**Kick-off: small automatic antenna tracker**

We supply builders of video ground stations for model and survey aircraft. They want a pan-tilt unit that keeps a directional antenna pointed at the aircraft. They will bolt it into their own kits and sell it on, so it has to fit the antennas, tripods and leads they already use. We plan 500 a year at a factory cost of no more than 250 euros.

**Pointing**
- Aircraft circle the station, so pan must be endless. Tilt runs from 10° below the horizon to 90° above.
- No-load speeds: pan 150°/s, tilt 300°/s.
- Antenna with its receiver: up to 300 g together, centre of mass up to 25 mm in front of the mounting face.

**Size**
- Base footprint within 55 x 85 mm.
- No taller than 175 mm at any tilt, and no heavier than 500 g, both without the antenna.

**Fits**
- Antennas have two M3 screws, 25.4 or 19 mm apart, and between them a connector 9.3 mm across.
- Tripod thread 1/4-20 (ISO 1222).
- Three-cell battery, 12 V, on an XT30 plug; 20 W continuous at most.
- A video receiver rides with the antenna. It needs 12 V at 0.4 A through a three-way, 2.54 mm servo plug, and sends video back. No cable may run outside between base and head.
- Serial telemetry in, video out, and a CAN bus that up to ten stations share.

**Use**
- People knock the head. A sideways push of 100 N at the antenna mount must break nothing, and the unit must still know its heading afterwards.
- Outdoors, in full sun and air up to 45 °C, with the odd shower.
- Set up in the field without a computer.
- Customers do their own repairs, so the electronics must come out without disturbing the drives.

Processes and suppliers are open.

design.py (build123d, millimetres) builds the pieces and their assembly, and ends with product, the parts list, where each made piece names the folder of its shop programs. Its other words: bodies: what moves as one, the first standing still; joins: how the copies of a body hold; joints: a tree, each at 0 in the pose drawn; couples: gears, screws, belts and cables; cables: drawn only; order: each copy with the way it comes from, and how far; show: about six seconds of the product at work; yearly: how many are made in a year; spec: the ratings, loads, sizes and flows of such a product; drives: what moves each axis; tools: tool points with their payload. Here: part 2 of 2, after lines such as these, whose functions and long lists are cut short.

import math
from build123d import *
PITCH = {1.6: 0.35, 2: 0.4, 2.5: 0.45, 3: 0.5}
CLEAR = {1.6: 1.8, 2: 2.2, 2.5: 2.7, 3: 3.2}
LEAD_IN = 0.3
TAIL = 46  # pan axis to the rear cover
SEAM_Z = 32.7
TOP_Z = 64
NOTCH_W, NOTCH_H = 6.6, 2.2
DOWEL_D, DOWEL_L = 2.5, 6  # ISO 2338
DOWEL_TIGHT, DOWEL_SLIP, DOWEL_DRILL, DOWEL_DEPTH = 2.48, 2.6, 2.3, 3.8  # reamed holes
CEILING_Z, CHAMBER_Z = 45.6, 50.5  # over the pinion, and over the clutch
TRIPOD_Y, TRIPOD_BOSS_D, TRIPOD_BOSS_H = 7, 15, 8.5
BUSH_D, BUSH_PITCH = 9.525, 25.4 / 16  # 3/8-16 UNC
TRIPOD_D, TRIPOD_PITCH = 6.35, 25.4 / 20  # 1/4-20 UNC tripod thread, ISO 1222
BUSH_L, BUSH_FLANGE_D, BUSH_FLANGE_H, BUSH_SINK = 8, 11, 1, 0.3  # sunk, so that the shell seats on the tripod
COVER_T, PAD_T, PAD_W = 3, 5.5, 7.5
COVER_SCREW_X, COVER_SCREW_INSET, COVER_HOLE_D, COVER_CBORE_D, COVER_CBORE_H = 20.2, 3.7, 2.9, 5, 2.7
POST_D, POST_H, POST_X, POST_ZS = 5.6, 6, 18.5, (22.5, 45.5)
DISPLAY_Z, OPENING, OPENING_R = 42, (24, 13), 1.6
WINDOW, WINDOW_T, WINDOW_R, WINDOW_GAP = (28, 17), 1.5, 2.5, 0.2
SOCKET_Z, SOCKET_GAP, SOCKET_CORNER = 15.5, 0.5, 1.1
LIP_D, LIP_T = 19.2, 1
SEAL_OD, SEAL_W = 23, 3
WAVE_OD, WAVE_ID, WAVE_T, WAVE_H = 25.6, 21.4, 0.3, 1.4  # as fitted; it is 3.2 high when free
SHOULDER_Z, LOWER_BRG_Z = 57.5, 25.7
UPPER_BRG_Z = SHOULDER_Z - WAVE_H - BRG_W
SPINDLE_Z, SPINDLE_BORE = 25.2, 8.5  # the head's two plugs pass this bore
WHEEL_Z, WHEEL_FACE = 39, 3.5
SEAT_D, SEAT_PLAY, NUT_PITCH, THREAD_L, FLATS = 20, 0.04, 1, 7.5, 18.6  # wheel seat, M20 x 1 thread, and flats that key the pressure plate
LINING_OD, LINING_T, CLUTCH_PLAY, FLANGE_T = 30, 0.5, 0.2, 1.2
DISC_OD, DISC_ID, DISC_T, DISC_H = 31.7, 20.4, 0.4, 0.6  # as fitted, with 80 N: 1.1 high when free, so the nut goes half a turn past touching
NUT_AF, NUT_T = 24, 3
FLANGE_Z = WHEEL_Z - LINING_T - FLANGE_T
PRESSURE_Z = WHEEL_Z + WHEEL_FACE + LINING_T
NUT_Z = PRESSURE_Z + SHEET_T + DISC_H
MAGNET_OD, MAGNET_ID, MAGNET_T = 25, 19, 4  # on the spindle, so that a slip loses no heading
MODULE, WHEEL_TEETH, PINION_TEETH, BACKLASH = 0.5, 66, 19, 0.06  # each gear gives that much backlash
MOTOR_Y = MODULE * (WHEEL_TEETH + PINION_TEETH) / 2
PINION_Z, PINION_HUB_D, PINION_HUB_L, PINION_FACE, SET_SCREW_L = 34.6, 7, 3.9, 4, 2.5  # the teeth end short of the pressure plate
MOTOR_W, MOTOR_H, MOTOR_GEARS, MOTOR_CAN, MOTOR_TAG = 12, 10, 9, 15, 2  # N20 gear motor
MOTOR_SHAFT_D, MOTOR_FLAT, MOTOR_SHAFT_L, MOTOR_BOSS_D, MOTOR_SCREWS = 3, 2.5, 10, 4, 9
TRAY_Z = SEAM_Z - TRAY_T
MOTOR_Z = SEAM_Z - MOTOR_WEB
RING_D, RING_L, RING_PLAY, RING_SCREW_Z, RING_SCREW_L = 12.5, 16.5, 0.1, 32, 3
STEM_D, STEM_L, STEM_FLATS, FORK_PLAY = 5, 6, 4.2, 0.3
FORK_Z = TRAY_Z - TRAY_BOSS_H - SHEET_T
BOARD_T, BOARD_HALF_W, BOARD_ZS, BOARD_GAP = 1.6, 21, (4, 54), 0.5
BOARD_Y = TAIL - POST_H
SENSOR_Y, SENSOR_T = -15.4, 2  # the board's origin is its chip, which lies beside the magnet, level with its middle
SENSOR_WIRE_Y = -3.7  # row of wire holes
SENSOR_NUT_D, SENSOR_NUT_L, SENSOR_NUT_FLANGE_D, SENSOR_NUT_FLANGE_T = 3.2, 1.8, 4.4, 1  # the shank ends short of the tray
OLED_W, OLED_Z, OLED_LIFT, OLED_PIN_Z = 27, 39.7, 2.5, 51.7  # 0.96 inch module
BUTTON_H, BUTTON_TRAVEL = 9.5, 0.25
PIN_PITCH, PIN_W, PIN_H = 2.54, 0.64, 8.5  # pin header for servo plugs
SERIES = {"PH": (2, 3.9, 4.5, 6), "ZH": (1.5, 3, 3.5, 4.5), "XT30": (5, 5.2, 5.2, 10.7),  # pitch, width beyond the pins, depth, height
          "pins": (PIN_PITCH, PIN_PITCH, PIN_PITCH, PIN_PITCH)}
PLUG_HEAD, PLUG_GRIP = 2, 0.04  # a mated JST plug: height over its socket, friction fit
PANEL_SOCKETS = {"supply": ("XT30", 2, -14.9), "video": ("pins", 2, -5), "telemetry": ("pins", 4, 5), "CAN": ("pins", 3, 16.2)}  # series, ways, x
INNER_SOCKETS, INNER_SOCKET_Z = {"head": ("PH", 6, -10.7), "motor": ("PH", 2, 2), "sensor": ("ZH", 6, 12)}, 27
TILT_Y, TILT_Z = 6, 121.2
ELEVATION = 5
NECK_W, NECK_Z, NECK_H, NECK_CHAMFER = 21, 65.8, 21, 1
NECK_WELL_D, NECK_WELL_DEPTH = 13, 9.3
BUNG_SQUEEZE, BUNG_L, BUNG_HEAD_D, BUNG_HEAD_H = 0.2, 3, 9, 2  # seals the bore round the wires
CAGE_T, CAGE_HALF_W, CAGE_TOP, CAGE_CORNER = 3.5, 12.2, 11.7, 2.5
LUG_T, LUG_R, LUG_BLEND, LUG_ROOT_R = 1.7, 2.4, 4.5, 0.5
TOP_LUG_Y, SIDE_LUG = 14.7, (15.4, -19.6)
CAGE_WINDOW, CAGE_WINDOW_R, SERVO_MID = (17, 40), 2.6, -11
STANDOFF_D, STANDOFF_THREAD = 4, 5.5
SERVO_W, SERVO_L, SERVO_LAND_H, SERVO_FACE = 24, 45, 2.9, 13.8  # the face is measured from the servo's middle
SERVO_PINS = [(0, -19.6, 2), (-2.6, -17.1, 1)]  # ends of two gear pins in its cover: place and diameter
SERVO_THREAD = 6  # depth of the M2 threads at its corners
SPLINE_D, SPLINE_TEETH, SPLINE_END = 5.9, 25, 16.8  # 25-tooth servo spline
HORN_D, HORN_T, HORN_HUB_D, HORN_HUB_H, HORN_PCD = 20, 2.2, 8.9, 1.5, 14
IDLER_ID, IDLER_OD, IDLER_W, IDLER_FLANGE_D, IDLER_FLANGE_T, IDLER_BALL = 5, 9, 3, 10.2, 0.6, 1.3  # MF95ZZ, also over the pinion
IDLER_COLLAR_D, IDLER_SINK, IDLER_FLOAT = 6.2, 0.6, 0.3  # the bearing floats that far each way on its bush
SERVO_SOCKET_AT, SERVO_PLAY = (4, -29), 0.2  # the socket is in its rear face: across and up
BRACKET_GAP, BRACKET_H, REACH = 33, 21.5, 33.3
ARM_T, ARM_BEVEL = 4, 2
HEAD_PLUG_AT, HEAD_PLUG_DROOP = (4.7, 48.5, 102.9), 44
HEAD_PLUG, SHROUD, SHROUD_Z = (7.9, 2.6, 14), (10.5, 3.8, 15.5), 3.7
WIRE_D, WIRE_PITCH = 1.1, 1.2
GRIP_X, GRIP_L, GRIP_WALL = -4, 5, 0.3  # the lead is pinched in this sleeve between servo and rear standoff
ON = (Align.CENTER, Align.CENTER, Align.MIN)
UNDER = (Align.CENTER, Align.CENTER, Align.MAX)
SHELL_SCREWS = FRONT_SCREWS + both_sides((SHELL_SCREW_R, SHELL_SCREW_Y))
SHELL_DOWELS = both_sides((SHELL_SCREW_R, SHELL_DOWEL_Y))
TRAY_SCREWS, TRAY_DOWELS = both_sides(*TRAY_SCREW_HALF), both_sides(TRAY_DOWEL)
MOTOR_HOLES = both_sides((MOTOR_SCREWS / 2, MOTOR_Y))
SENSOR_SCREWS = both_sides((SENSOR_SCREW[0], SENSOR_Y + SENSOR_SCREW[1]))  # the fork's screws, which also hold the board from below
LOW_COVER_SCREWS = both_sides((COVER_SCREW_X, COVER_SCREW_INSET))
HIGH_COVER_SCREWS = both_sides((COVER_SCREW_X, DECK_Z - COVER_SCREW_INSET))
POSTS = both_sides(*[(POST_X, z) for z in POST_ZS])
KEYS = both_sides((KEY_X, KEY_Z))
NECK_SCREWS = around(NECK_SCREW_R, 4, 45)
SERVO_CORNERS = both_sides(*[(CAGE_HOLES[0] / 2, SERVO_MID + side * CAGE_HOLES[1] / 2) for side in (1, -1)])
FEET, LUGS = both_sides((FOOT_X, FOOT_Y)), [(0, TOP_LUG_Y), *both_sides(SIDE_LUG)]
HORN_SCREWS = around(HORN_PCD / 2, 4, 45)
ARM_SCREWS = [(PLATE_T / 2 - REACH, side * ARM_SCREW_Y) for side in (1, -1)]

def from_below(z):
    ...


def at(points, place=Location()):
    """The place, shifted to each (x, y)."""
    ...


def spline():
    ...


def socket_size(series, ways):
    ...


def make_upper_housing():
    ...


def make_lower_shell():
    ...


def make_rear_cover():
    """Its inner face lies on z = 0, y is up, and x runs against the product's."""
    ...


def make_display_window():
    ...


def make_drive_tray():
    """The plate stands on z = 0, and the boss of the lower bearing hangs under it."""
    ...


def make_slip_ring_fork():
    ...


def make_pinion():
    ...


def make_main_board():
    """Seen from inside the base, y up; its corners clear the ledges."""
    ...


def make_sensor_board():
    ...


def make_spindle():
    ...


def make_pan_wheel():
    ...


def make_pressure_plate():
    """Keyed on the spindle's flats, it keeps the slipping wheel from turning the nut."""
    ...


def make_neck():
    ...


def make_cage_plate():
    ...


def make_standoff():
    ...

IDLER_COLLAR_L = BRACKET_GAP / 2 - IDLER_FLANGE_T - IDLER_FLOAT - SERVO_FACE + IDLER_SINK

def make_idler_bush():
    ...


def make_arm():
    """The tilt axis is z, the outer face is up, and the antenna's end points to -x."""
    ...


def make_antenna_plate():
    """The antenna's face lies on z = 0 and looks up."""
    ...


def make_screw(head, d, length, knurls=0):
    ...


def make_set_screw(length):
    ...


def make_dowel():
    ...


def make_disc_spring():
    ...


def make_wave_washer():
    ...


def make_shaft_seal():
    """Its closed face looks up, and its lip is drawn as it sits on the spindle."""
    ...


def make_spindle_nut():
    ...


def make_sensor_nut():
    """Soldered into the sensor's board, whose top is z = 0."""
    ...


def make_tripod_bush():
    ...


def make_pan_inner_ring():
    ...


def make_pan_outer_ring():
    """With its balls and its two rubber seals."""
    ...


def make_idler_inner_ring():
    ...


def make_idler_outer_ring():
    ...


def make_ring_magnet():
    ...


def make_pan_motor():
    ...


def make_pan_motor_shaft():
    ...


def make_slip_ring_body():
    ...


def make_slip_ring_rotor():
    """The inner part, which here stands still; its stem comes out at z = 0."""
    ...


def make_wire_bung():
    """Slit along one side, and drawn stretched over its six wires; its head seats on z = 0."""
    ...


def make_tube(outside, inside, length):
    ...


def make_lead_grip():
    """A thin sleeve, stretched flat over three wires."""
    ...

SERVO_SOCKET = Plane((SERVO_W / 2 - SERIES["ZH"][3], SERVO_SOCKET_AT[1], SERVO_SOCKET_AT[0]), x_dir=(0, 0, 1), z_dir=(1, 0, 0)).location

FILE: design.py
def make_tilt_servo():
    """The output is on +z and the idler's thread on -z; the lands on both faces fit the cage's windows."""
    land = (CAGE_WINDOW[0] - SERVO_PLAY, CAGE_WINDOW[1] - SERVO_PLAY)
    with BuildPart() as servo:
        with BuildSketch() as case:
            with Locations((0, SERVO_MID)):
                RectangleRounded(SERVO_W, SERVO_L, 1.5)
        extrude(amount=NECK_W / 2, both=True)
        with BuildSketch(Plane.XY.offset(-7.5), Plane.XY.offset(1)):  # seams of the three-part case
            add(case.sketch)
            offset(case.sketch, -0.15, mode=Mode.SUBTRACT)
        extrude(amount=0.2, mode=Mode.SUBTRACT)
        with BuildSketch():
            with Locations((0, SERVO_MID)):
                RectangleRounded(*land, CAGE_WINDOW_R)
                with GridLocations(*land, 2, 2):
                    Circle(2.9, mode=Mode.SUBTRACT)
        extrude(amount=NECK_W / 2 + SERVO_LAND_H, both=True)
        with BuildSketch():  # raised cover of the gear train
            with Locations((0, SERVO_MID + 1.3)):
                RectangleRounded(land[0] - 1.4, land[1] - 8.6, 1)
        extrude(amount=SERVO_FACE, both=True)
        for x, y, d in SERVO_PINS:
            with Locations((x, y, SERVO_FACE)):
                Cylinder(d / 2, 0.3, align=UNDER, mode=Mode.SUBTRACT)
        with Locations(*at(SERVO_CORNERS, Pos(Z=NECK_W / 2)), *at(SERVO_CORNERS, from_below(-NECK_W / 2))):
            Cylinder(1, SERVO_THREAD, align=UNDER, mode=Mode.SUBTRACT)
        with Locations((0, 0, SERVO_FACE)):
            Cylinder(SPLINE_D / 2 + 0.03, 8, align=UNDER, mode=Mode.SUBTRACT)
        with Locations((0, 0, -SERVO_FACE)):
            Cylinder(IDLER_COLLAR_D / 2 + 0.03, IDLER_SINK, align=ON, mode=Mode.SUBTRACT)
            Cylinder(1.5, 6.5, align=ON, mode=Mode.SUBTRACT)
        with Locations(SERVO_SOCKET * Pos(Z=1.5)):  # JST ZH socket
            add(socket_room("ZH", 3, SERIES["ZH"][3]), mode=Mode.SUBTRACT)
    return servo.part


def make_servo_output():
    with BuildPart() as output:
        with Locations((0, 0, SERVO_FACE + 0.2)):
            Cylinder(SPLINE_D / 2, 8.15, align=UNDER)
        with BuildSketch(Plane.XY.offset(SERVO_FACE + 0.2)):
            add(spline())
        extrude(amount=SPLINE_END - SERVO_FACE - 0.2)
        with Locations((0, 0, SPLINE_END)):
            Cylinder(1.5, 6, align=UNDER, mode=Mode.SUBTRACT)
    return output.part


def make_disc_horn():
    """The face that the arm lies on is z = 0."""
    with BuildPart() as horn:
        Cylinder(HORN_D / 2, HORN_T, align=UNDER)
        Cylinder(HORN_HUB_D / 2, HORN_HUB_H, align=ON)
        chamfer(horn.edges().sort_by(Axis.Z)[-1], LEAD_IN)
        with BuildSketch(Plane.XY.offset(SPLINE_END - BRACKET_GAP / 2)):
            add(spline())
        extrude(amount=-HORN_D, mode=Mode.SUBTRACT)
        Cylinder(CLEAR[3] / 2, HORN_D, mode=Mode.SUBTRACT)
        with Locations(*HORN_SCREWS):
            Cylinder(1.5, HORN_T, align=UNDER, mode=Mode.SUBTRACT)
    return horn.part


def socket_room(series, ways, height, grip=0):
    """The nose of a JST plug, with the rib that keys it."""
    width, depth, _ = socket_size(series, ways)
    with BuildPart() as room:
        Box(width - 1.1 + grip, depth - 1.1 + grip, height, align=ON)
        Box(1.5, depth / 2, height, align=(Align.CENTER, Align.MIN, Align.MIN))
    return room.part


def make_socket(series, ways):
    width, depth, height = socket_size(series, ways)
    with BuildPart() as socket:
        Box(width, depth, height, align=ON)
        with Locations((0, 0, 1.5)):
            add(socket_room(series, ways, height), mode=Mode.SUBTRACT)
    return socket.part


def make_plug(series, ways):
    """A JST plug; z = 0 is the board's top when it is mated."""
    width, depth, height = socket_size(series, ways)
    with BuildPart() as plug:
        with Locations((0, 0, 1.5)):
            add(socket_room(series, ways, height - 1.5, PLUG_GRIP))
        with Locations((0, 0, height)):
            Box(width, depth, PLUG_HEAD, align=ON)
    return plug.part


def make_supply_socket():
    """XT30 with pins; two cut corners key it."""
    width, depth, height = socket_size("XT30", 2)
    with BuildPart() as socket:
        with BuildSketch() as shell:
            Rectangle(width, depth)
            chamfer(shell.vertices().group_by(Axis.X)[0], 1.3)
        extrude(amount=height)
        with BuildSketch(Plane.XY.offset(height)):
            offset(shell.sketch, -0.55)
            with GridLocations(SERIES["XT30"][0], 0, 2, 1):
                Circle(1, mode=Mode.SUBTRACT)
        extrude(amount=-6, mode=Mode.SUBTRACT)
    return socket.part


def make_pin_header(ways):
    with BuildPart() as header:
        Box(*socket_size("pins", ways), align=ON)
        with GridLocations(PIN_PITCH, 0, ways, 1):
            Box(PIN_W, PIN_W, PIN_H, align=ON)
    return header.part


def make_head_plug():
    with BuildPart() as plug:
        Box(*HEAD_PLUG, align=ON)
        with GridLocations(PIN_PITCH, 0, 3, 1):
            Box(1.8, 1.8, 0.6, align=ON, mode=Mode.SUBTRACT)
            with Locations((0, 0, HEAD_PLUG[2])):
                Box(PIN_W, PIN_W, 4.5, align=ON)
    return plug.part


def make_plug_shroud():
    """Pushed over the head plug, once that has passed the column; z = 0 is the plug's back."""
    width, depth, length = HEAD_PLUG
    with BuildPart() as shroud:
        with Locations((0, 0, SHROUD_Z)):
            Box(*SHROUD, align=ON)
        Box(width - PLUG_GRIP, depth - PLUG_GRIP, length, align=ON, mode=Mode.SUBTRACT)
        with Locations((0, 0, length)):
            Box(width + 0.3, depth + 0.2, SHROUD[2], align=ON, mode=Mode.SUBTRACT)
    return shroud.part


def make_display():
    """OLED module on its pin header and a foot; z = 0 is the main board."""
    with BuildPart() as display:
        with Locations((0, OLED_PIN_Z - OLED_Z), (0, -OLED_W / 2 + 4)):
            Box(10.2, 2.5, OLED_LIFT, align=ON)
        with Locations((0, 0, OLED_LIFT)):
            Box(OLED_W, OLED_W, 1.2, align=ON)
        with Locations((0, 0.8, OLED_LIFT + 1.2)):
            Box(26.7, 19.3, 1.6, align=ON)
    return display.part


def make_key_body():
    with BuildPart() as body:
        Box(6, 6, 3.5, align=ON)
        with GridLocations(4.5, 7.5, 2, 2):
            Box(0.7, 1.5, 0.3, align=ON)  # terminals
        with Locations((0, 0, 3.5)):
            Cylinder(1.85, 0.8 + BUTTON_TRAVEL, align=UNDER, mode=Mode.SUBTRACT)
    return body.part


def make_key_button():
    with BuildPart() as button:
        with Locations((0, 0, 2.7)):
            Cylinder(1.75, BUTTON_H - 2.7, align=ON)
        chamfer(button.edges().sort_by(Axis.Z)[-1], 0.15)
    return button.part


# Places

def side_face(x, flip=1):
    """A face square to the tilt axis at x, seen from outside, with its origin on the axis; its own x runs along flip * y."""
    return Plane((x, 0, 0), x_dir=(0, flip, 0), z_dir=(math.copysign(1, x), 0, 0)).location


CAGE = Pos(0, TILT_Y, TILT_Z)
BRACKET = CAGE * Rot(X=-ELEVATION)
CAGE_SIDES = [CAGE * side_face(side * NECK_W / 2, side) for side in (1, -1)]
ARM_SIDES = [BRACKET * side_face(side * BRACKET_GAP / 2) for side in (1, -1)]
SERVO = CAGE_SIDES[0] * Pos(Z=-NECK_W / 2)
LEAD_Y, GRIP_Z = TILT_Y + (SERVO_W / 2 + SIDE_LUG[0] - STANDOFF_D / 2) / 2, TILT_Z + SIDE_LUG[1]
WELL_Z = NECK_Z + NECK_H - NECK_WELL_DEPTH
COVER = Plane((0, TAIL, 0), x_dir=(-1, 0, 0), z_dir=(0, 1, 0)).location
PANEL_SIDE = COVER * Pos(Z=-POST_H)
BOARD = Plane((0, BOARD_Y, 0), x_dir=(1, 0, 0), z_dir=(0, -1, 0)).location
PANEL_AT = {name: PANEL_SIDE * Pos(-x, SOCKET_Z) for name, (_, _, x) in PANEL_SOCKETS.items()}
INNER_AT = {name: BOARD * Pos(x, INNER_SOCKET_Z, BOARD_T) for name, (_, _, x) in INNER_SOCKETS.items()}
PINION = Pos(0, MOTOR_Y, PINION_Z) * Rot(Z=90)
DROOP = (0, math.cos(math.radians(HEAD_PLUG_DROOP)), -math.sin(math.radians(HEAD_PLUG_DROOP)))
LEAD_END = Plane(HEAD_PLUG_AT, x_dir=(1, 0, 0), z_dir=DROOP).location

if __name__ == "__main__":
    cage_plate, standoff, arm, dowel = make_cage_plate(), make_standoff(), make_arm(), make_dowel()
    inner_ring, outer_ring, key_body, key_button = make_pan_inner_ring(), make_pan_outer_ring(), make_key_body(), make_key_button()
    small_inner_ring, small_outer_ring, lining = make_idler_inner_ring(), make_idler_outer_ring(), make_tube(LINING_OD, SEAT_D + CLUTCH_PLAY, LINING_T)
    shell_screw, base_screw, neck_screw = make_screw("low", 3, 35), make_screw("cap", 2.5, 8), make_screw("cap", 2, 16)
    servo_screw, motor_screw = make_screw("button", 2, 8), make_screw("cap", 1.6, 3)
    fork_screw, board_screw, sensor_nut = make_screw("cap", 2, 12), make_screw("cap", 2, 6), make_sensor_nut()
    cage_screw, standoff_screw = make_screw("button", 3, 8), make_screw("button", 2.5, 6)
    horn_screw, plate_screw = make_screw("button", 3, 6), make_screw("low", 3, 8)

    assembly = Compound(children=[
        make_upper_housing(),  # Upper housing-1
        make_lower_shell(),  # Lower shell-1
        COVER * make_rear_cover(),  # Rear cover-1
        COVER * Pos(0, DISPLAY_Z, COVER_T - WINDOW_T) * make_display_window(),  # Display window-1
        Pos(0, TRIPOD_Y, BUSH_SINK) * make_tripod_bush(),  # Tripod bush-1
        *[place * shell_screw for place in at(SHELL_SCREWS, from_below(NOTCH_H))],  # Shell screw
        *[place * dowel for place in at(SHELL_DOWELS + TRAY_DOWELS, Pos(Z=SEAM_Z + DOWEL_DEPTH - DOWEL_L))],  # Dowel
        *[COVER * place * base_screw for place in at(LOW_COVER_SCREWS + HIGH_COVER_SCREWS, Pos(Z=PAD_T - COVER_CBORE_H))],  # Cover screw
        *[Pos(Z=z) * outer_ring for z in (UPPER_BRG_Z, LOWER_BRG_Z)],  # Pan outer ring
        *[Pos(Z=z) * inner_ring for z in (UPPER_BRG_Z, LOWER_BRG_Z)],  # Pan inner ring
        Pos(Z=SHOULDER_Z - WAVE_H) * make_wave_washer(),  # Wave washer-1
        Pos(Z=TOP_Z - LIP_T - SEAL_W) * make_shaft_seal(),  # Shaft seal-1
        Pos(Z=SPINDLE_Z) * make_spindle(),  # Spindle-1
        *[Pos(Z=z) * lining for z in (WHEEL_Z - LINING_T, WHEEL_Z + WHEEL_FACE)],  # Clutch lining
        Pos(Z=WHEEL_Z) * Rot(Z=180 / WHEEL_TEETH) * make_pan_wheel(),  # Pan wheel-1
        Pos(Z=PRESSURE_Z) * make_pressure_plate(),  # Pressure plate-1
        Pos(Z=NUT_Z - DISC_H) * make_disc_spring(),  # Disc spring-1
        Pos(Z=NUT_Z) * make_spindle_nut(),  # Spindle nut-1
        Pos(Z=FLANGE_Z - MAGNET_T) * make_ring_magnet(),  # Ring magnet-1
        Pos(Z=TRAY_Z) * make_drive_tray(),  # Drive tray-1
        *[place * base_screw for place in at(TRAY_SCREWS, from_below(TRAY_Z))],  # Tray screw
        Pos(0, MOTOR_Y, MOTOR_Z) * make_pan_motor(),  # Pan motor-1
        Pos(0, MOTOR_Y, MOTOR_Z) * make_pan_motor_shaft(),  # Pan motor shaft-1
        *[place * motor_screw for place in at(MOTOR_HOLES, Pos(Z=SEAM_Z))],  # Motor screw
        PINION * make_pinion(),  # Pinion-1
        PINION * Pos(Z=PINION_HUB_L / 2) * side_face(MOTOR_FLAT - MOTOR_SHAFT_D / 2 + SET_SCREW_L) * make_set_screw(SET_SCREW_L),  # Set screw-1
        Pos(0, MOTOR_Y, CEILING_Z - IDLER_FLANGE_T) * small_inner_ring,  # Pinion inner ring-1
        Pos(0, MOTOR_Y, CEILING_Z - IDLER_FLANGE_T) * small_outer_ring,  # Pinion outer ring-1
        Pos(Z=SPINDLE_Z) * make_slip_ring_body(),  # Slip ring body-1
        Pos(Z=SPINDLE_Z) * make_slip_ring_rotor(),  # Slip ring rotor-1
        Pos(Z=RING_SCREW_Z) * side_face(RING_D / 2 + RING_SCREW_L) * make_set_screw(RING_SCREW_L),  # Slip ring screw-1
        Pos(Z=FORK_Z) * make_slip_ring_fork(),  # Slip ring fork-1
        *[place * fork_screw for place in at(SENSOR_SCREWS, from_below(FORK_Z))],  # Fork screw
        Pos(0, SENSOR_Y, SEAM_Z) * make_sensor_board(),  # Sensor board-1
        *[place * sensor_nut for place in at(SENSOR_SCREWS, Pos(Z=SEAM_Z + SENSOR_T))],  # Sensor nut
        BOARD * make_main_board(),  # Main board-1
        *[BOARD * place * board_screw for place in at(POSTS, Pos(Z=BOARD_T))],  # Board screw
        PANEL_SIDE * Pos(0, OLED_Z) * make_display(),  # Display-1
        *[PANEL_SIDE * place * key_body for place in at(KEYS)],  # Key body
        *[PANEL_SIDE * place * key_button for place in at(KEYS)],  # Key button
        PANEL_AT["supply"] * make_supply_socket(),  # Supply socket-1
        PANEL_AT["video"] * make_pin_header(2),  # Video socket-1
        PANEL_AT["telemetry"] * make_pin_header(4),  # Telemetry socket-1
        PANEL_AT["CAN"] * make_pin_header(3),  # CAN socket-1
        INNER_AT["head"] * make_socket("PH", 6),  # Slip ring socket-1
        INNER_AT["motor"] * make_socket("PH", 2),  # Motor socket-1
        INNER_AT["sensor"] * make_socket("ZH", 6),  # Sensor socket-1
        INNER_AT["head"] * make_plug("PH", 6),  # Slip ring plug-1
        INNER_AT["motor"] * make_plug("PH", 2),  # Motor plug-1
        INNER_AT["sensor"] * make_plug("ZH", 6),  # Sensor plug-1
        Pos(Z=NECK_Z) * make_neck(),  # Neck-1
        *[place * neck_screw for place in at(NECK_SCREWS, Pos(Z=WELL_Z))],  # Neck screw
        Pos(Z=WELL_Z) * make_wire_bung(),  # Wire bung-1
        Pos(GRIP_X, LEAD_Y, GRIP_Z) * make_lead_grip(),  # Lead grip-1
        *[side * cage_plate for side in CAGE_SIDES],  # Cage plate
        *[side * place * cage_screw for side in CAGE_SIDES for place in at(FEET, Pos(Z=CAGE_T))],  # Cage screw
        *[CAGE_SIDES[0] * place * standoff for place in at(LUGS, Pos(Z=-NECK_W))],  # Standoff
        *[side * place * standoff_screw for side in CAGE_SIDES for place in at(LUGS, Pos(Z=LUG_T))],  # Standoff screw
        SERVO * make_tilt_servo(),  # Tilt servo-1
        *[CAGE_SIDES[1] * place * servo_screw for place in at(SERVO_CORNERS, Pos(Z=CAGE_T))],  # Servo screw
        SERVO * SERVO_SOCKET * make_plug("ZH", 3),  # Servo plug-1
        LEAD_END * make_head_plug(),  # Head plug-1
        LEAD_END * make_plug_shroud(),  # Plug shroud-1
        ARM_SIDES[0] * Pos(Z=-BRACKET_GAP / 2) * make_servo_output(),  # Servo output-1
        ARM_SIDES[0] * make_disc_horn(),  # Disc horn-1
        ARM_SIDES[0] * Pos(Z=HORN_HUB_H) * make_screw("cap", 3, 6, knurls=30),  # Spline screw-1
        *[ARM_SIDES[0] * place * horn_screw for place in at(HORN_SCREWS, Pos(Z=ARM_T))],  # Horn screw
        ARM_SIDES[1] * Pos(Z=-IDLER_FLANGE_T - IDLER_FLOAT - IDLER_COLLAR_L) * make_idler_bush(),  # Idler bush-1
        ARM_SIDES[1] * Pos(Z=-IDLER_FLANGE_T) * small_inner_ring,  # Idler inner ring-1
        ARM_SIDES[1] * Pos(Z=-IDLER_FLANGE_T) * small_outer_ring,  # Idler outer ring-1
        ARM_SIDES[1] * Pos(Z=IDLER_W - IDLER_FLANGE_T + IDLER_FLOAT) * make_screw("button", 3, 10),  # Idler screw-1
        *[side * arm for side in ARM_SIDES],  # Arm
        BRACKET * Location((0, -REACH, 0), (90, 0, 0)) * make_antenna_plate(),  # Antenna plate-1
        *[side * place * plate_screw for side in ARM_SIDES for place in at(ARM_SCREWS, Pos(Z=ARM_T - ARM_BEVEL))],  # Plate screw
    ])


def copies(name, count):
    return [f"{name}-{k + 1}" for k in range(count)]


def made(name, material, finish, **more):
    return {name: {"folder": name.lower().replace(" ", "_"), "material": material, "finish": finish, **more}}


def bought(name, what, material, finish, grams, **more):
    return {name: {"bought": what, "material": material, "finish": finish, "grams": grams, **more}}


def thread(male, d, pitch, z0, z1, x=0, y=0):
    return {"male": male, "d": d, "pitch": pitch, "from": [x, y, z0], "to": [x, y, z1]}


def wire(finish, body, *way, d=WIRE_D):
    """A wire along (point, direction), (point, direction), ..."""
    return {"d": d, "finish": finish, "through": [[body, list(point), list(direction)] for point, direction in way]}


def put(*names, way, travel):
    return {"put": list(names), "from": list(way), "travel": travel}


UP, DOWN, REAR, FRONT, NEAR, FAR = (0, 0, 1), (0, 0, -1), (0, 1, 0), (0, -1, 0), (1, 0, 0), (-1, 0, 0)
ALLOY, STAINLESS = "aluminium 6061-T6", "stainless steel 304"
SILVER, GREY, BLACK = "aluminium", "#5c6664 anodised aluminium", "#151517 anodised aluminium"
SERVO_UNIT = "hobby servo, two-sided robot type 45 x 24 x 27.6, metal gears, 180 deg, 6 V 2 A, 1.2 N m"
MOTOR_UNIT = "micro metal gear motor N20, 12 V, 100 rpm, 0.12 N m at stall"
RING_UNIT = "slip ring capsule 12.5 mm, stem with two flats, 6 ways, 2 A"
PAN_BEARING, IDLER_BEARING = "ball bearing 6803-2RS 17 x 26 x 5", "flanged ball bearing MF95ZZ 5 x 9 x 3"
KEY_UNIT = "tactile switch 6 x 6 x 9.5, surface mount, 3.4 N"
SCREWS = {"Cover screw": "ISO4762 M2.5x8", "Tray screw": "ISO4762 M2.5x8", "Fork screw": "ISO4762 M2x12", "Motor screw": "ISO4762 M1.6x3",
          "Set screw": "ISO4026 M2x2.5", "Slip ring screw": "ISO4026 M2x3", "Board screw": "ISO4762 M2x6",
          "Neck screw": "ISO4762 M2x16", "Cage screw": "ISO7380 M3x8", "Standoff screw": "ISO7380 M2.5x6", "Spline screw": "ISO4762 M3x6",
          "Horn screw": "ISO7380 M3x6", "Idler screw": "ISO7380 M3x10", "Dowel": "ISO2338 2.5x6"}
HEADERS = {"Video socket": PANEL_SOCKETS["video"], "Telemetry socket": PANEL_SOCKETS["telemetry"], "CAN socket": PANEL_SOCKETS["CAN"]}
LEADS = {"Slip ring": INNER_SOCKETS["head"], "Motor": INNER_SOCKETS["motor"], "Sensor": INNER_SOCKETS["sensor"]}
PLUGGED = [(f"{lead} plug-1", f"{lead} socket-1") for lead in LEADS] + [("Servo plug-1", "Tilt servo-1"), ("Plug shroud-1", "Head plug-1")]
LOCKED = [(["Spindle nut-1", "Slip ring screw-1", *copies("Neck screw", 4)], "Spindle-1"), (["Set screw-1"], "Pinion-1"), (copies("Motor screw", 2), "Pan motor-1"),
          (["Tripod bush-1"], "Lower shell-1"), (copies("Cage screw", 4), "Neck-1"), (["Spline screw-1"], "Servo output-1"),
          (copies("Horn screw", 4), "Disc horn-1"), (["Idler screw-1"], "Tilt servo-1"), (copies("Plate screw", 4), "Antenna plate-1")]
ANTENNA_AT = list((BRACKET * Pos(0, -REACH, 0)).position)
PAN_RATIO = WHEEL_TEETH / PINION_TEETH

PLUG_Y, SENSOR_PLUG_Y = (BOARD_Y - BOARD_T - SERIES[series][3] - PLUG_HEAD for series in ("PH", "ZH"))
SERVO_PLUG_X, SERVO_PLUG_Y, SERVO_PLUG_Z = SERVO_SOCKET_AT[0], TILT_Y + SERVO_W / 2 + PLUG_HEAD, TILT_Z + SERVO_SOCKET_AT[1]
TAG_Z, BUNG_TOP = MOTOR_Z - MOTOR_GEARS - MOTOR_CAN - MOTOR_TAG / 2, WELL_Z + BUNG_HEAD_H
LOOP_R, LOOP_Y, LOOP_Z = 6.5, -8, 9.7
RED, DARK, ORANGE, YELLOW = "#a8322b plastic", "#3a1a18 plastic", "#d9731c plastic", "#d9b81c plastic"
SIX = (-2.5, -1.5, -0.5, 0.5, 1.5, 2.5)
STATOR_WIRES = [wire(finish, "base", ((-k * WIRE_D / 2, side * WIRE_PITCH / 2, SPINDLE_Z - STEM_L), DOWN), ((-k * WIRE_PITCH, 0, LOOP_Z + 4), DOWN),
                     ((-k * WIRE_PITCH, -4, LOOP_Z), FRONT), ((-k * WIRE_PITCH, LOOP_Y, LOOP_Z), FRONT),
                     ((-LOOP_R, LOOP_Y - LOOP_R + k * WIRE_PITCH, LOOP_Z), FAR), ((k * WIRE_PITCH - 2 * LOOP_R, LOOP_Y, LOOP_Z), REAR),
                     ((k * WIRE_PITCH - 11.5, 18, LOOP_Z), REAR), ((k * WIRE_PITCH - 11.5, 23, LOOP_Z + 5), UP), ((k * 1.5 - 11.2, 23.5, INNER_SOCKET_Z - 5.5), UP),
                     ((INNER_SOCKETS["head"][2] + k * SERIES["PH"][0], PLUG_Y, INNER_SOCKET_Z), REAR))
                for k, side, finish in zip(SIX, (1, -1) * 3, (RED, DARK, ORANGE, RED, YELLOW, DARK))]


def through_column(x, y):
    """From the slip ring up the bore and through the bung, then down the neck's channel to its mouth."""
    return [((x, y, SPINDLE_Z + RING_L), UP), ((x, y, BUNG_TOP), UP), ((x, 4.2, BUNG_TOP + 4.2 - y), REAR), ((x, 17, BUNG_TOP + 1.5 - y), (0, 1, -0.25))]


# Behind the neck both leads hang in a drip loop, which also gives the servo's plug its slack
SERVO_WIRES = [wire(finish, "column", *through_column(k * WIRE_PITCH, WIRE_PITCH / 2), ((k * WIRE_PITCH + 0.3, 22, BUNG_TOP), REAR), ((k * 1.3 + 1.8, 27.5, BUNG_TOP + 6), UP),
                    ((SERVO_PLUG_X + k * SERIES["ZH"][0], SERVO_PLUG_Y + 2, SERVO_PLUG_Z), FRONT), ((SERVO_PLUG_X + k * SERIES["ZH"][0], SERVO_PLUG_Y, SERVO_PLUG_Z), FRONT))
               for k, finish in zip((-1, 0, 1), (DARK, RED, ORANGE))]
HEAD_WIRES = [wire(finish, "column", *through_column(k * WIRE_PITCH, -WIRE_PITCH / 2), ((k * WIRE_PITCH - 0.2, 20, BUNG_TOP + 1.7), REAR), ((k * WIRE_PITCH - 2, 24.2, BUNG_TOP + 6.3), UP),
                   ((k * WIRE_PITCH + GRIP_X, LEAD_Y, GRIP_Z - GRIP_L), UP), ((k * WIRE_PITCH + GRIP_X, LEAD_Y, GRIP_Z + GRIP_L / 2), UP),
                   ((k * WIRE_PITCH + GRIP_X + 1.5, LEAD_Y + 5, 109), (0.3, 1, 0)), ((k * WIRE_PITCH + 3, 38.3, 107), (0.2, 1, -0.25)),
                   ((HEAD_PLUG_AT[0] + k * PIN_PITCH, *HEAD_PLUG_AT[1:]), DROOP)) for k, finish in zip((-1, 0, 1), (DARK, RED, RED))]
MOTOR_WIRES = [wire(finish, "base", ((4 * k, MOTOR_Y + 0.9, TAG_Z), REAR), ((5.5 + 1.7 * k, MOTOR_Y + 6.4 - 2.3 * k, TAG_Z), NEAR),
                    ((11 - 0.6 * k, MOTOR_Y + 0.9, TAG_Z), FRONT), ((11 - 0.6 * k, MOTOR_Y - 5.5, TAG_Z + 4), UP), ((11 - 0.6 * k, MOTOR_Y + 3, TAG_Z + 8), REAR),
                    ((7.3, PLUG_Y - 1.8 - 0.6 * k, TAG_Z + 10), (-0.8, 0, 0.6)), ((INNER_SOCKETS["motor"][2] + k, PLUG_Y - 3.2, INNER_SOCKET_Z - 3.2), UP),
                    ((INNER_SOCKETS["motor"][2] + k, PLUG_Y, INNER_SOCKET_Z), REAR), d=0.9) for k, finish in ((-1, RED), (1, DARK))]
SENSOR_WIRES = [wire(finish, "base", ((k * SERIES["ZH"][0], SENSOR_Y + SENSOR_WIRE_Y, SEAM_Z), DOWN), ((k * 1.2, SENSOR_Y + SENSOR_WIRE_Y - 0.2, FORK_Z), DOWN),
                     ((k * 0.9 + 6, -17, 11), DOWN), ((k * 0.9 + 8, -13, 7), REAR), ((k * 0.9 + 10, -9, 11), UP), ((k * 0.9 + 10.5, -9, 16), UP), ((k * 0.9 + 11, -5, 20), REAR),
                     ((k * 0.9 + 11.5, 17, 20), REAR), ((INNER_SOCKETS["sensor"][2] + k * SERIES["ZH"][0], SENSOR_PLUG_Y, INNER_SOCKET_Z), REAR), d=0.8)
                for k, finish in zip(SIX, (YELLOW, ORANGE, YELLOW, DARK, ORANGE, RED))]

product = {
    "name": "Mini antenna tracker",
    "yearly": 500,
    "pieces": {
        **made("Upper housing", ALLOY, SILVER), **made("Lower shell", ALLOY, BLACK), **made("Rear cover", ALLOY, SILVER),
        **made("Display window", "acrylic", "clear"), **made("Drive tray", ALLOY, SILVER),
        **made("Slip ring fork", STAINLESS, "stainless steel"), **made("Pressure plate", STAINLESS, "stainless steel"),
        **made("Spindle", "aluminium 7075-T6", SILVER, threads=[thread(True, SEAT_D, NUT_PITCH, UPPER_BRG_Z - SPINDLE_Z - THREAD_L, UPPER_BRG_Z - SPINDLE_Z)]),
        **made("Pan wheel", "brass C360", "brass"), **made("Pinion", "stainless steel 303", "stainless steel"),
        **made("Main board", "FR4", "green plastic"), **made("Sensor board", "FR4", "green plastic"),
        **made("Neck", ALLOY, SILVER), **made("Cage plate", ALLOY, GREY), **made("Standoff", ALLOY, SILVER),
        **made("Idler bush", "stainless steel 303", "stainless steel"), **made("Arm", ALLOY, GREY), **made("Antenna plate", ALLOY, GREY),
        **{name: {"bought": size, "finish": "stainless steel"} for name, size in SCREWS.items()},
        **bought("Shell screw", "low head socket screw DIN 7984 M3x35", "stainless steel", "stainless steel", 2.2, threads=[thread(True, 3, PITCH[3], 0, -35)]),
        **bought("Plate screw", "low head socket screw DIN 7984 M3x8", "stainless steel", "stainless steel", 0.7, threads=[thread(True, 3, PITCH[3], 0, -8)]),
        **bought("Servo screw", "button head socket screw M2x8", "stainless steel", "stainless steel", 0.25, threads=[thread(True, 2, PITCH[2], 0, -8)]),
        **bought("Tripod bush", "tripod reducing bush 3/8-16 to 1/4-20", "stainless steel", "stainless steel", 2.5,
                 threads=[thread(True, BUSH_D, BUSH_PITCH, BUSH_FLANGE_H, BUSH_L), thread(False, TRIPOD_D, TRIPOD_PITCH, 0, BUSH_L)]),
        **bought("Spindle nut", "thin panel nut M20x1, hexagon 24, 3 thick", "brass", "nickel", 4.7, threads=[thread(False, SEAT_D, NUT_PITCH, 0, NUT_T)]),
        **bought("Sensor nut", "round solder nut M2 for boards, flange 4.4 x 1, shank 3.2 x 1.8", "brass", "brass", 0.18,
                 threads=[thread(False, 2, PITCH[2], SENSOR_NUT_FLANGE_T, -SENSOR_NUT_L)]),
        **bought("Disc spring", "disc spring for ball bearings, 31.7 x 20.4 x 0.4, 1.1 high, 80 N", "spring steel", "blackened steel", 1.5, flexible=True),
        **bought("Clutch lining", "friction washer 30 x 20.2 x 0.5, resin-bonded, friction 0.3", "phenolic laminate", "#5a4632 plastic", 0.3),
        **bought("Wave washer", "wave spring washer for bearing 6000, 25.6 x 21.4 x 0.3, 40 N", "spring steel", "steel", 0.365, flexible=True),
        **bought("Shaft seal", "rotary shaft seal 17 x 23 x 3, type G without spring, NBR", "rubber", "black rubber", 1),
        **bought("Pan inner ring", PAN_BEARING, "bearing steel", "steel", 2.8), **bought("Pan outer ring", PAN_BEARING, "bearing steel", "blackened steel", 4.7),
        **bought("Idler inner ring", IDLER_BEARING, "bearing steel", "steel", 0.2), **bought("Idler outer ring", IDLER_BEARING, "bearing steel", "steel", 0.5),
        **bought("Pinion inner ring", IDLER_BEARING, "bearing steel", "steel", 0.2), **bought("Pinion outer ring", IDLER_BEARING, "bearing steel", "steel", 0.5),
        **bought("Ring magnet", "ring magnet 25 x 19 x 4, magnetised across, neodymium N42", "neodymium magnet", "nickel", 6.2),
        **bought("Pan motor", MOTOR_UNIT, "steel", "zinc steel", 8.5, threads=[thread(False, 1.6, PITCH[1.6], 0, -1.5, x) for x, _ in MOTOR_HOLES]),
        **bought("Pan motor shaft", MOTOR_UNIT, "steel", "steel", 1.5),
        **bought("Slip ring body", RING_UNIT, "ABS", "black plastic", 5), **bought("Slip ring rotor", RING_UNIT, "ABS", "black plastic", 2),
        **bought("Wire bung", "slit cable grommet plug for an 8.5 hole, bore 3", "silicone", "black rubber", 0.3),
        **bought("Lead grip", "silicone sleeve, bore 2.5, wall 0.3, 5 long", "silicone", "black rubber", 0.02),

        **bought("Tilt servo", SERVO_UNIT, "PA6-GF30", "#18181a plastic", 50,
                 threads=[thread(False, 3, PITCH[3], IDLER_SINK - SERVO_FACE, 6.5 - SERVO_FACE),
                          *[thread(False, 2, PITCH[2], side * NECK_W / 2, side * (NECK_W / 2 - SERVO_THREAD), x, y) for x, y in SERVO_CORNERS for side in (1, -1)]]),
        **bought("Servo output", SERVO_UNIT, "steel", "steel", 2, threads=[thread(False, 3, PITCH[3], SPLINE_END, SPLINE_END - 6)]),
        **bought("Disc horn", "servo disc horn 25T, 20 mm, four M3 on 14", "aluminium", SILVER, 1.8,
                 threads=[thread(False, 3, PITCH[3], 0, -HORN_T, x, y) for x, y in HORN_SCREWS]),
        **bought("Display", "OLED display module 0.96 inch, 128 x 64, I2C, 3.3 V 20 mA", "glass", "black plastic", 3.5),
        **bought("Key body", KEY_UNIT, "PA6", "black plastic", 0.25), **bought("Key button", KEY_UNIT, "POM", "black plastic", 0.1),
        **bought("Supply socket", "power inlet for the battery lead, XT30 with pins, upright on the board, 2 ways, 15 A", "PA6", "#d9b81c plastic", 1),
        **{name: bought(name, f"pin header for a servo plug, 2.54 mm, {ways} ways, gold-plated, 3 A", "PA6", "black plastic", 0.07 * ways)[name] for name, (_, ways, _) in HEADERS.items()},
        **{f"{lead} {part}": bought(part, f"JST {series} {what}, {ways} ways, 2 A", "PA6", finish, 0.1 * ways)[part] for lead, (series, ways, _) in LEADS.items()
           for part, what, finish in (("socket", "board socket", "white plastic"), ("plug", "plug", "black plastic"))},
        **bought("Servo plug", "JST ZH plug, 3 ways, 2 A", "PA6", "black plastic", 0.3),
        **bought("Head plug", "servo plug with pins, 3 ways, 2.54 mm, 3 A", "PA6", "#2a2a2c plastic", 0.45),
        **bought("Plug shroud", "push-on shroud for a servo plug", "PA6", "#2a2a2c plastic", 0.35),
    },
    "bodies": {
        "base": ["Upper housing-1"],
        "column": ["Spindle-1", *copies("Pan inner ring", 2), "Pan wheel-1", *copies("Clutch lining", 2), "Pressure plate-1", "Disc spring-1", "Spindle nut-1",
                   "Ring magnet-1", "Slip ring body-1", "Slip ring screw-1", "Neck-1", *copies("Neck screw", 4), "Wire bung-1", *copies("Cage plate", 2), *copies("Cage screw", 4),
                   *copies("Standoff", 3), *copies("Standoff screw", 6), "Tilt servo-1", *copies("Servo screw", 4), "Servo plug-1", "Idler bush-1", "Idler inner ring-1",
                   "Idler screw-1", "Lead grip-1", "Head plug-1", "Plug shroud-1"],  # the head plug swings freely on its wires
        "bracket": [*copies("Arm", 2), "Antenna plate-1", *copies("Plate screw", 4), "Servo output-1", "Disc horn-1", "Spline screw-1",
                    *copies("Horn screw", 4), "Idler outer ring-1"],
        "pinion": ["Pan motor shaft-1", "Pinion-1", "Set screw-1", "Pinion inner ring-1"],
        "home key": ["Key button-1"], "menu key": ["Key button-2"],
    },
    "joins": [
        ["Display window-1", "Rear cover-1", "glue"],
        ["Ring magnet-1", "Spindle-1", "glue"],  # by its face to the flange, with elastic neutral-cure silicone; its bore stays dry
        ["Idler outer ring-1", "Arm-2", "glue"], ["Pinion outer ring-1", "Upper housing-1", "glue"],  # retaining compound
        *[[screw, seat, "glue"] for screws, seat in LOCKED for screw in screws],  # thread locker, which a key or spanner undoes
        *[[name, "Upper housing-1", "press"] for name in copies("Dowel", 4)],
        ["Shaft seal-1", "Upper housing-1", "press"], ["Wire bung-1", "Neck-1", "press"],
        *[[name, "Main board-1", "solder"] for name in ["Display-1", "Supply socket-1", *copies("Key body", 2), *[f"{name}-1" for name in HEADERS], *[f"{lead} socket-1" for lead in LEADS]]],
        *[[name, "Sensor board-1", "solder"] for name in copies("Sensor nut", 2)],
        *[[plug, socket, "press"] for plug, socket in PLUGGED],  # held by their contacts and a friction ridge, and pulled by hand
    ],
    "joints": [
        {"name": "pan", "type": "hinge", "on": "base", "moves": "column", "at": [0, 0, UPPER_BRG_Z], "axis": [0, 0, 1]},
        {"name": "tilt", "type": "hinge", "on": "column", "moves": "bracket", "at": [0, TILT_Y, TILT_Z], "axis": [-1, 0, 0], "range": [-10 - ELEVATION, 90 - ELEVATION]},
        {"name": "pan motor", "type": "hinge", "on": "base", "moves": "pinion", "at": [0, MOTOR_Y, MOTOR_Z], "axis": [0, 0, 1]},
        *[{"name": name, "type": "slide", "on": "base", "moves": name, "at": [-x, BOARD_Y + BUTTON_H, z], "axis": [0, -1, 0], "range": [0, BUTTON_TRAVEL]}
          for name, (x, z) in zip(("home key", "menu key"), KEYS)],
    ],
    "couples": [{"follows": "pan motor", "drive": "pan", "ratio": -PAN_RATIO, "between": ["Pinion-1", "Pan wheel-1"]}],
    "drives": [
        {"joint": "pan", "by": ["Pan motor-1", "Pan motor shaft-1"], "rated": 0.1, "peak": 0.39, "speed": 600 / PAN_RATIO},
        {"joint": "tilt", "by": ["Tilt servo-1", "Servo output-1"], "rated": 0.4, "peak": 1.2, "speed": 300},
    ],
    "tools": [{"on": "Antenna plate-1", "at": ANTENNA_AT, "payload_kg": 0.3}],
    # Supply: 12 V, 3 A from a three-cell battery at the supply socket, through a fuse and a P-channel MOSFET of 0.03 ohm, which blocks reversed polarity. There is no stop button: pulling the plug stops both drives.
    # 12 V goes straight to the pan bridge (0.25 A at stall), and through a 0.75 A resettable fuse and a choke to the video receiver on the head (0.4 A).
    # 6 V, 3 A from the step-down converter: sync separator, and the tilt servo (2 A at stall) through a resettable fuse that trips from 2 A, the rating of its ring and plugs.
    # 3.3 V, 0.25 A from the linear regulator: controller, display, CAN transceiver, video buffer, comparator, angle sensor and telemetry socket.
    # Pan motor: DRV8870 bridge, motor wires. The bridge limits it to 0.1 A; the controller lifts that to the stall current for half a second at most,
    # reads the current at a shunt, and cuts a blocked motor. Keys: one analogue input on the main board.
    # Pan angle sensor: SPI, sensor wires. The controller sets the chip's trim for a magnet at its side, and learns the rest in one turn at steady speed.
    # Tilt servo: its own driver and potentiometer; 6 V, ground and pulse through the stator wires, three rings and the servo wires.
    # Head plug: 12 V, video and video return through the stator wires, three rings and the head wires. The video ends in 75 ohms on the board, and a buffer feeds the video socket.
    "cables": STATOR_WIRES + SERVO_WIRES + HEAD_WIRES + MOTOR_WIRES + SENSOR_WIRES,
    "order": [
        {"put": ["Upper housing-1"]},
        put(*copies("Dowel", 4), way=DOWN, travel=10),
        put("Shaft seal-1", way=DOWN, travel=35),
        put("Wave washer-1", way=DOWN, travel=30),
        put("Pinion outer ring-1", "Pinion inner ring-1", way=DOWN, travel=20),
        {"group": "spindle", "steps": [
            {"put": ["Spindle-1"]},
            put("Ring magnet-1", way=DOWN, travel=15),
            put("Clutch lining-1", way=UP, travel=35),
            put("Pan wheel-1", way=UP, travel=35),
            put("Clutch lining-2", way=UP, travel=30),
            put("Pressure plate-1", way=UP, travel=30),
            put("Disc spring-1", way=UP, travel=30),
            put("Spindle nut-1", way=UP, travel=30),
            put("Pan outer ring-1", "Pan inner ring-1", way=UP, travel=20),
            put("Slip ring body-1", "Slip ring rotor-1", way=DOWN, travel=20),  # with finished leads: the servo plug and the head plug go ahead through the bore, in turn
            put("Slip ring screw-1", way=NEAR, travel=10)]},
        put("@spindle", way=DOWN, travel=40),
        {"group": "drive", "steps": [
            {"put": ["Drive tray-1"]},
            put("Pan outer ring-2", "Pan inner ring-2", way=UP, travel=15),
            put("Pan motor-1", "Pan motor shaft-1", way=DOWN, travel=20),
            put(*copies("Motor screw", 2), way=UP, travel=15),
            put("Pinion-1", way=UP, travel=15),
            put("Set screw-1", way=REAR, travel=10)]},
        put("@drive", way=DOWN, travel=30),  # the slip ring's plug passes the lower bearing, so the tray comes off again by itself
        put(*copies("Tray screw", 4), way=DOWN, travel=35),
        {"group": "sensor", "steps": [{"put": ["Sensor board-1"]}, put(*copies("Sensor nut", 2), way=UP, travel=10)]},
        put("@sensor", way=FRONT, travel=25),  # through the housing's front opening, and out again the same way
        put("Slip ring fork-1", way=FRONT, travel=25),
        put(*copies("Fork screw", 2), way=DOWN, travel=20),
        put("Neck-1", way=UP, travel=15),
        put(*copies("Neck screw", 4), way=UP, travel=30),
        put("Wire bung-1", way=UP, travel=15),
        {"group": "cage", "steps": [
            {"put": ["Cage plate-2"]},
            put("Tilt servo-1", "Servo output-1", way=NEAR, travel=15),
            put(*copies("Servo screw", 4), way=FAR, travel=15),
            put("Standoff-1", "Standoff-3", way=NEAR, travel=25),
            put("Standoff screw-4", "Standoff screw-5", way=FAR, travel=15),
            put("Cage plate-1", way=NEAR, travel=15),
            put("Standoff screw-1", "Standoff screw-3", way=NEAR, travel=15)]},
        put("@cage", way=UP, travel=20),  # both leads lie in the neck's channel, with their plugs outside
        put("Lead grip-1", "Head plug-1", way=REAR, travel=15),
        put("Standoff-2", way=REAR, travel=15),  # laid over the lead, while the cage is still loose on the neck
        put("Standoff screw-2", *copies("Cage screw", 2), way=NEAR, travel=15),
        put("Standoff screw-6", *copies("Cage screw", 4)[2:], way=FAR, travel=15),
        put("Servo plug-1", way=REAR, travel=6),
        put("Plug shroud-1", way=DROOP, travel=20),
        put("Disc horn-1", way=NEAR, travel=15),
        put("Spline screw-1", way=NEAR, travel=15),
        put("Arm-1", way=NEAR, travel=15),
        put(*copies("Horn screw", 4), way=NEAR, travel=15),
        put("Antenna plate-1", way=FRONT, travel=20),
        put(*copies("Plate screw", 2), way=NEAR, travel=15),
        put("Idler bush-1", way=FAR, travel=15),
        {"group": "idler arm", "steps": [{"put": ["Arm-2"]}, put("Idler outer ring-1", "Idler inner ring-1", way=NEAR, travel=10)]},
        put("@idler arm", way=FAR, travel=15),
        put("Idler screw-1", *copies("Plate screw", 4)[2:], way=FAR, travel=15),
        {"group": "shell", "steps": [{"put": ["Lower shell-1"]}, put("Tripod bush-1", way=DOWN, travel=15)]},
        put("@shell", way=DOWN, travel=40),
        put(*copies("Shell screw", 4), way=DOWN, travel=45),
        {"group": "board", "steps": [
            {"put": ["Main board-1"]},
            put("Slip ring socket-1", "Motor socket-1", "Sensor socket-1", way=FRONT, travel=10),
            put("Supply socket-1", "Video socket-1", "Telemetry socket-1", "CAN socket-1", "Display-1", way=REAR, travel=10),
            put("Key body-1", "Key button-1", way=REAR, travel=10),
            put("Key body-2", "Key button-2", way=REAR, travel=10)]},
        {"group": "panel", "steps": [
            {"put": ["Rear cover-1"]},
            put("Display window-1", way=REAR, travel=10),
            put("@board", way=FRONT, travel=20),
            put(*copies("Board screw", 4), way=FRONT, travel=15),
            put("Slip ring plug-1", "Motor plug-1", "Sensor plug-1", way=FRONT, travel=10)]},
        put("@panel", way=REAR, travel=25),
        put(*copies("Cover screw", 4), way=REAR, travel=15),
    ],
    "show": [
        {"move": {"pan": 70, "tilt": 25}, "seconds": 1.2}, {"move": {"pan": 180, "tilt": 85}, "seconds": 1.4},
        {"move": {"pan": 300, "tilt": 30}, "seconds": 1.4}, {"move": {"pan": 400, "tilt": -10}, "seconds": 1.2}, {"move": {"pan": 360, "tilt": 0}, "seconds": 0.8},
    ],
    "spec": {"grams": 390,
             "volts": 12, "watts": 20, "mates": [["Tripod bush-1", "1/4-20"]],
             "loads": [{"on": "Antenna plate-1", "newtons": 100, "way": list(NEAR), "at": ANTENNA_AT},  # a hand's push on the head
                       {"joint": "tilt", "newton_metres": 1.2}, {"joint": "pan", "newton_metres": 0.39}]},  # both drives at stall
}
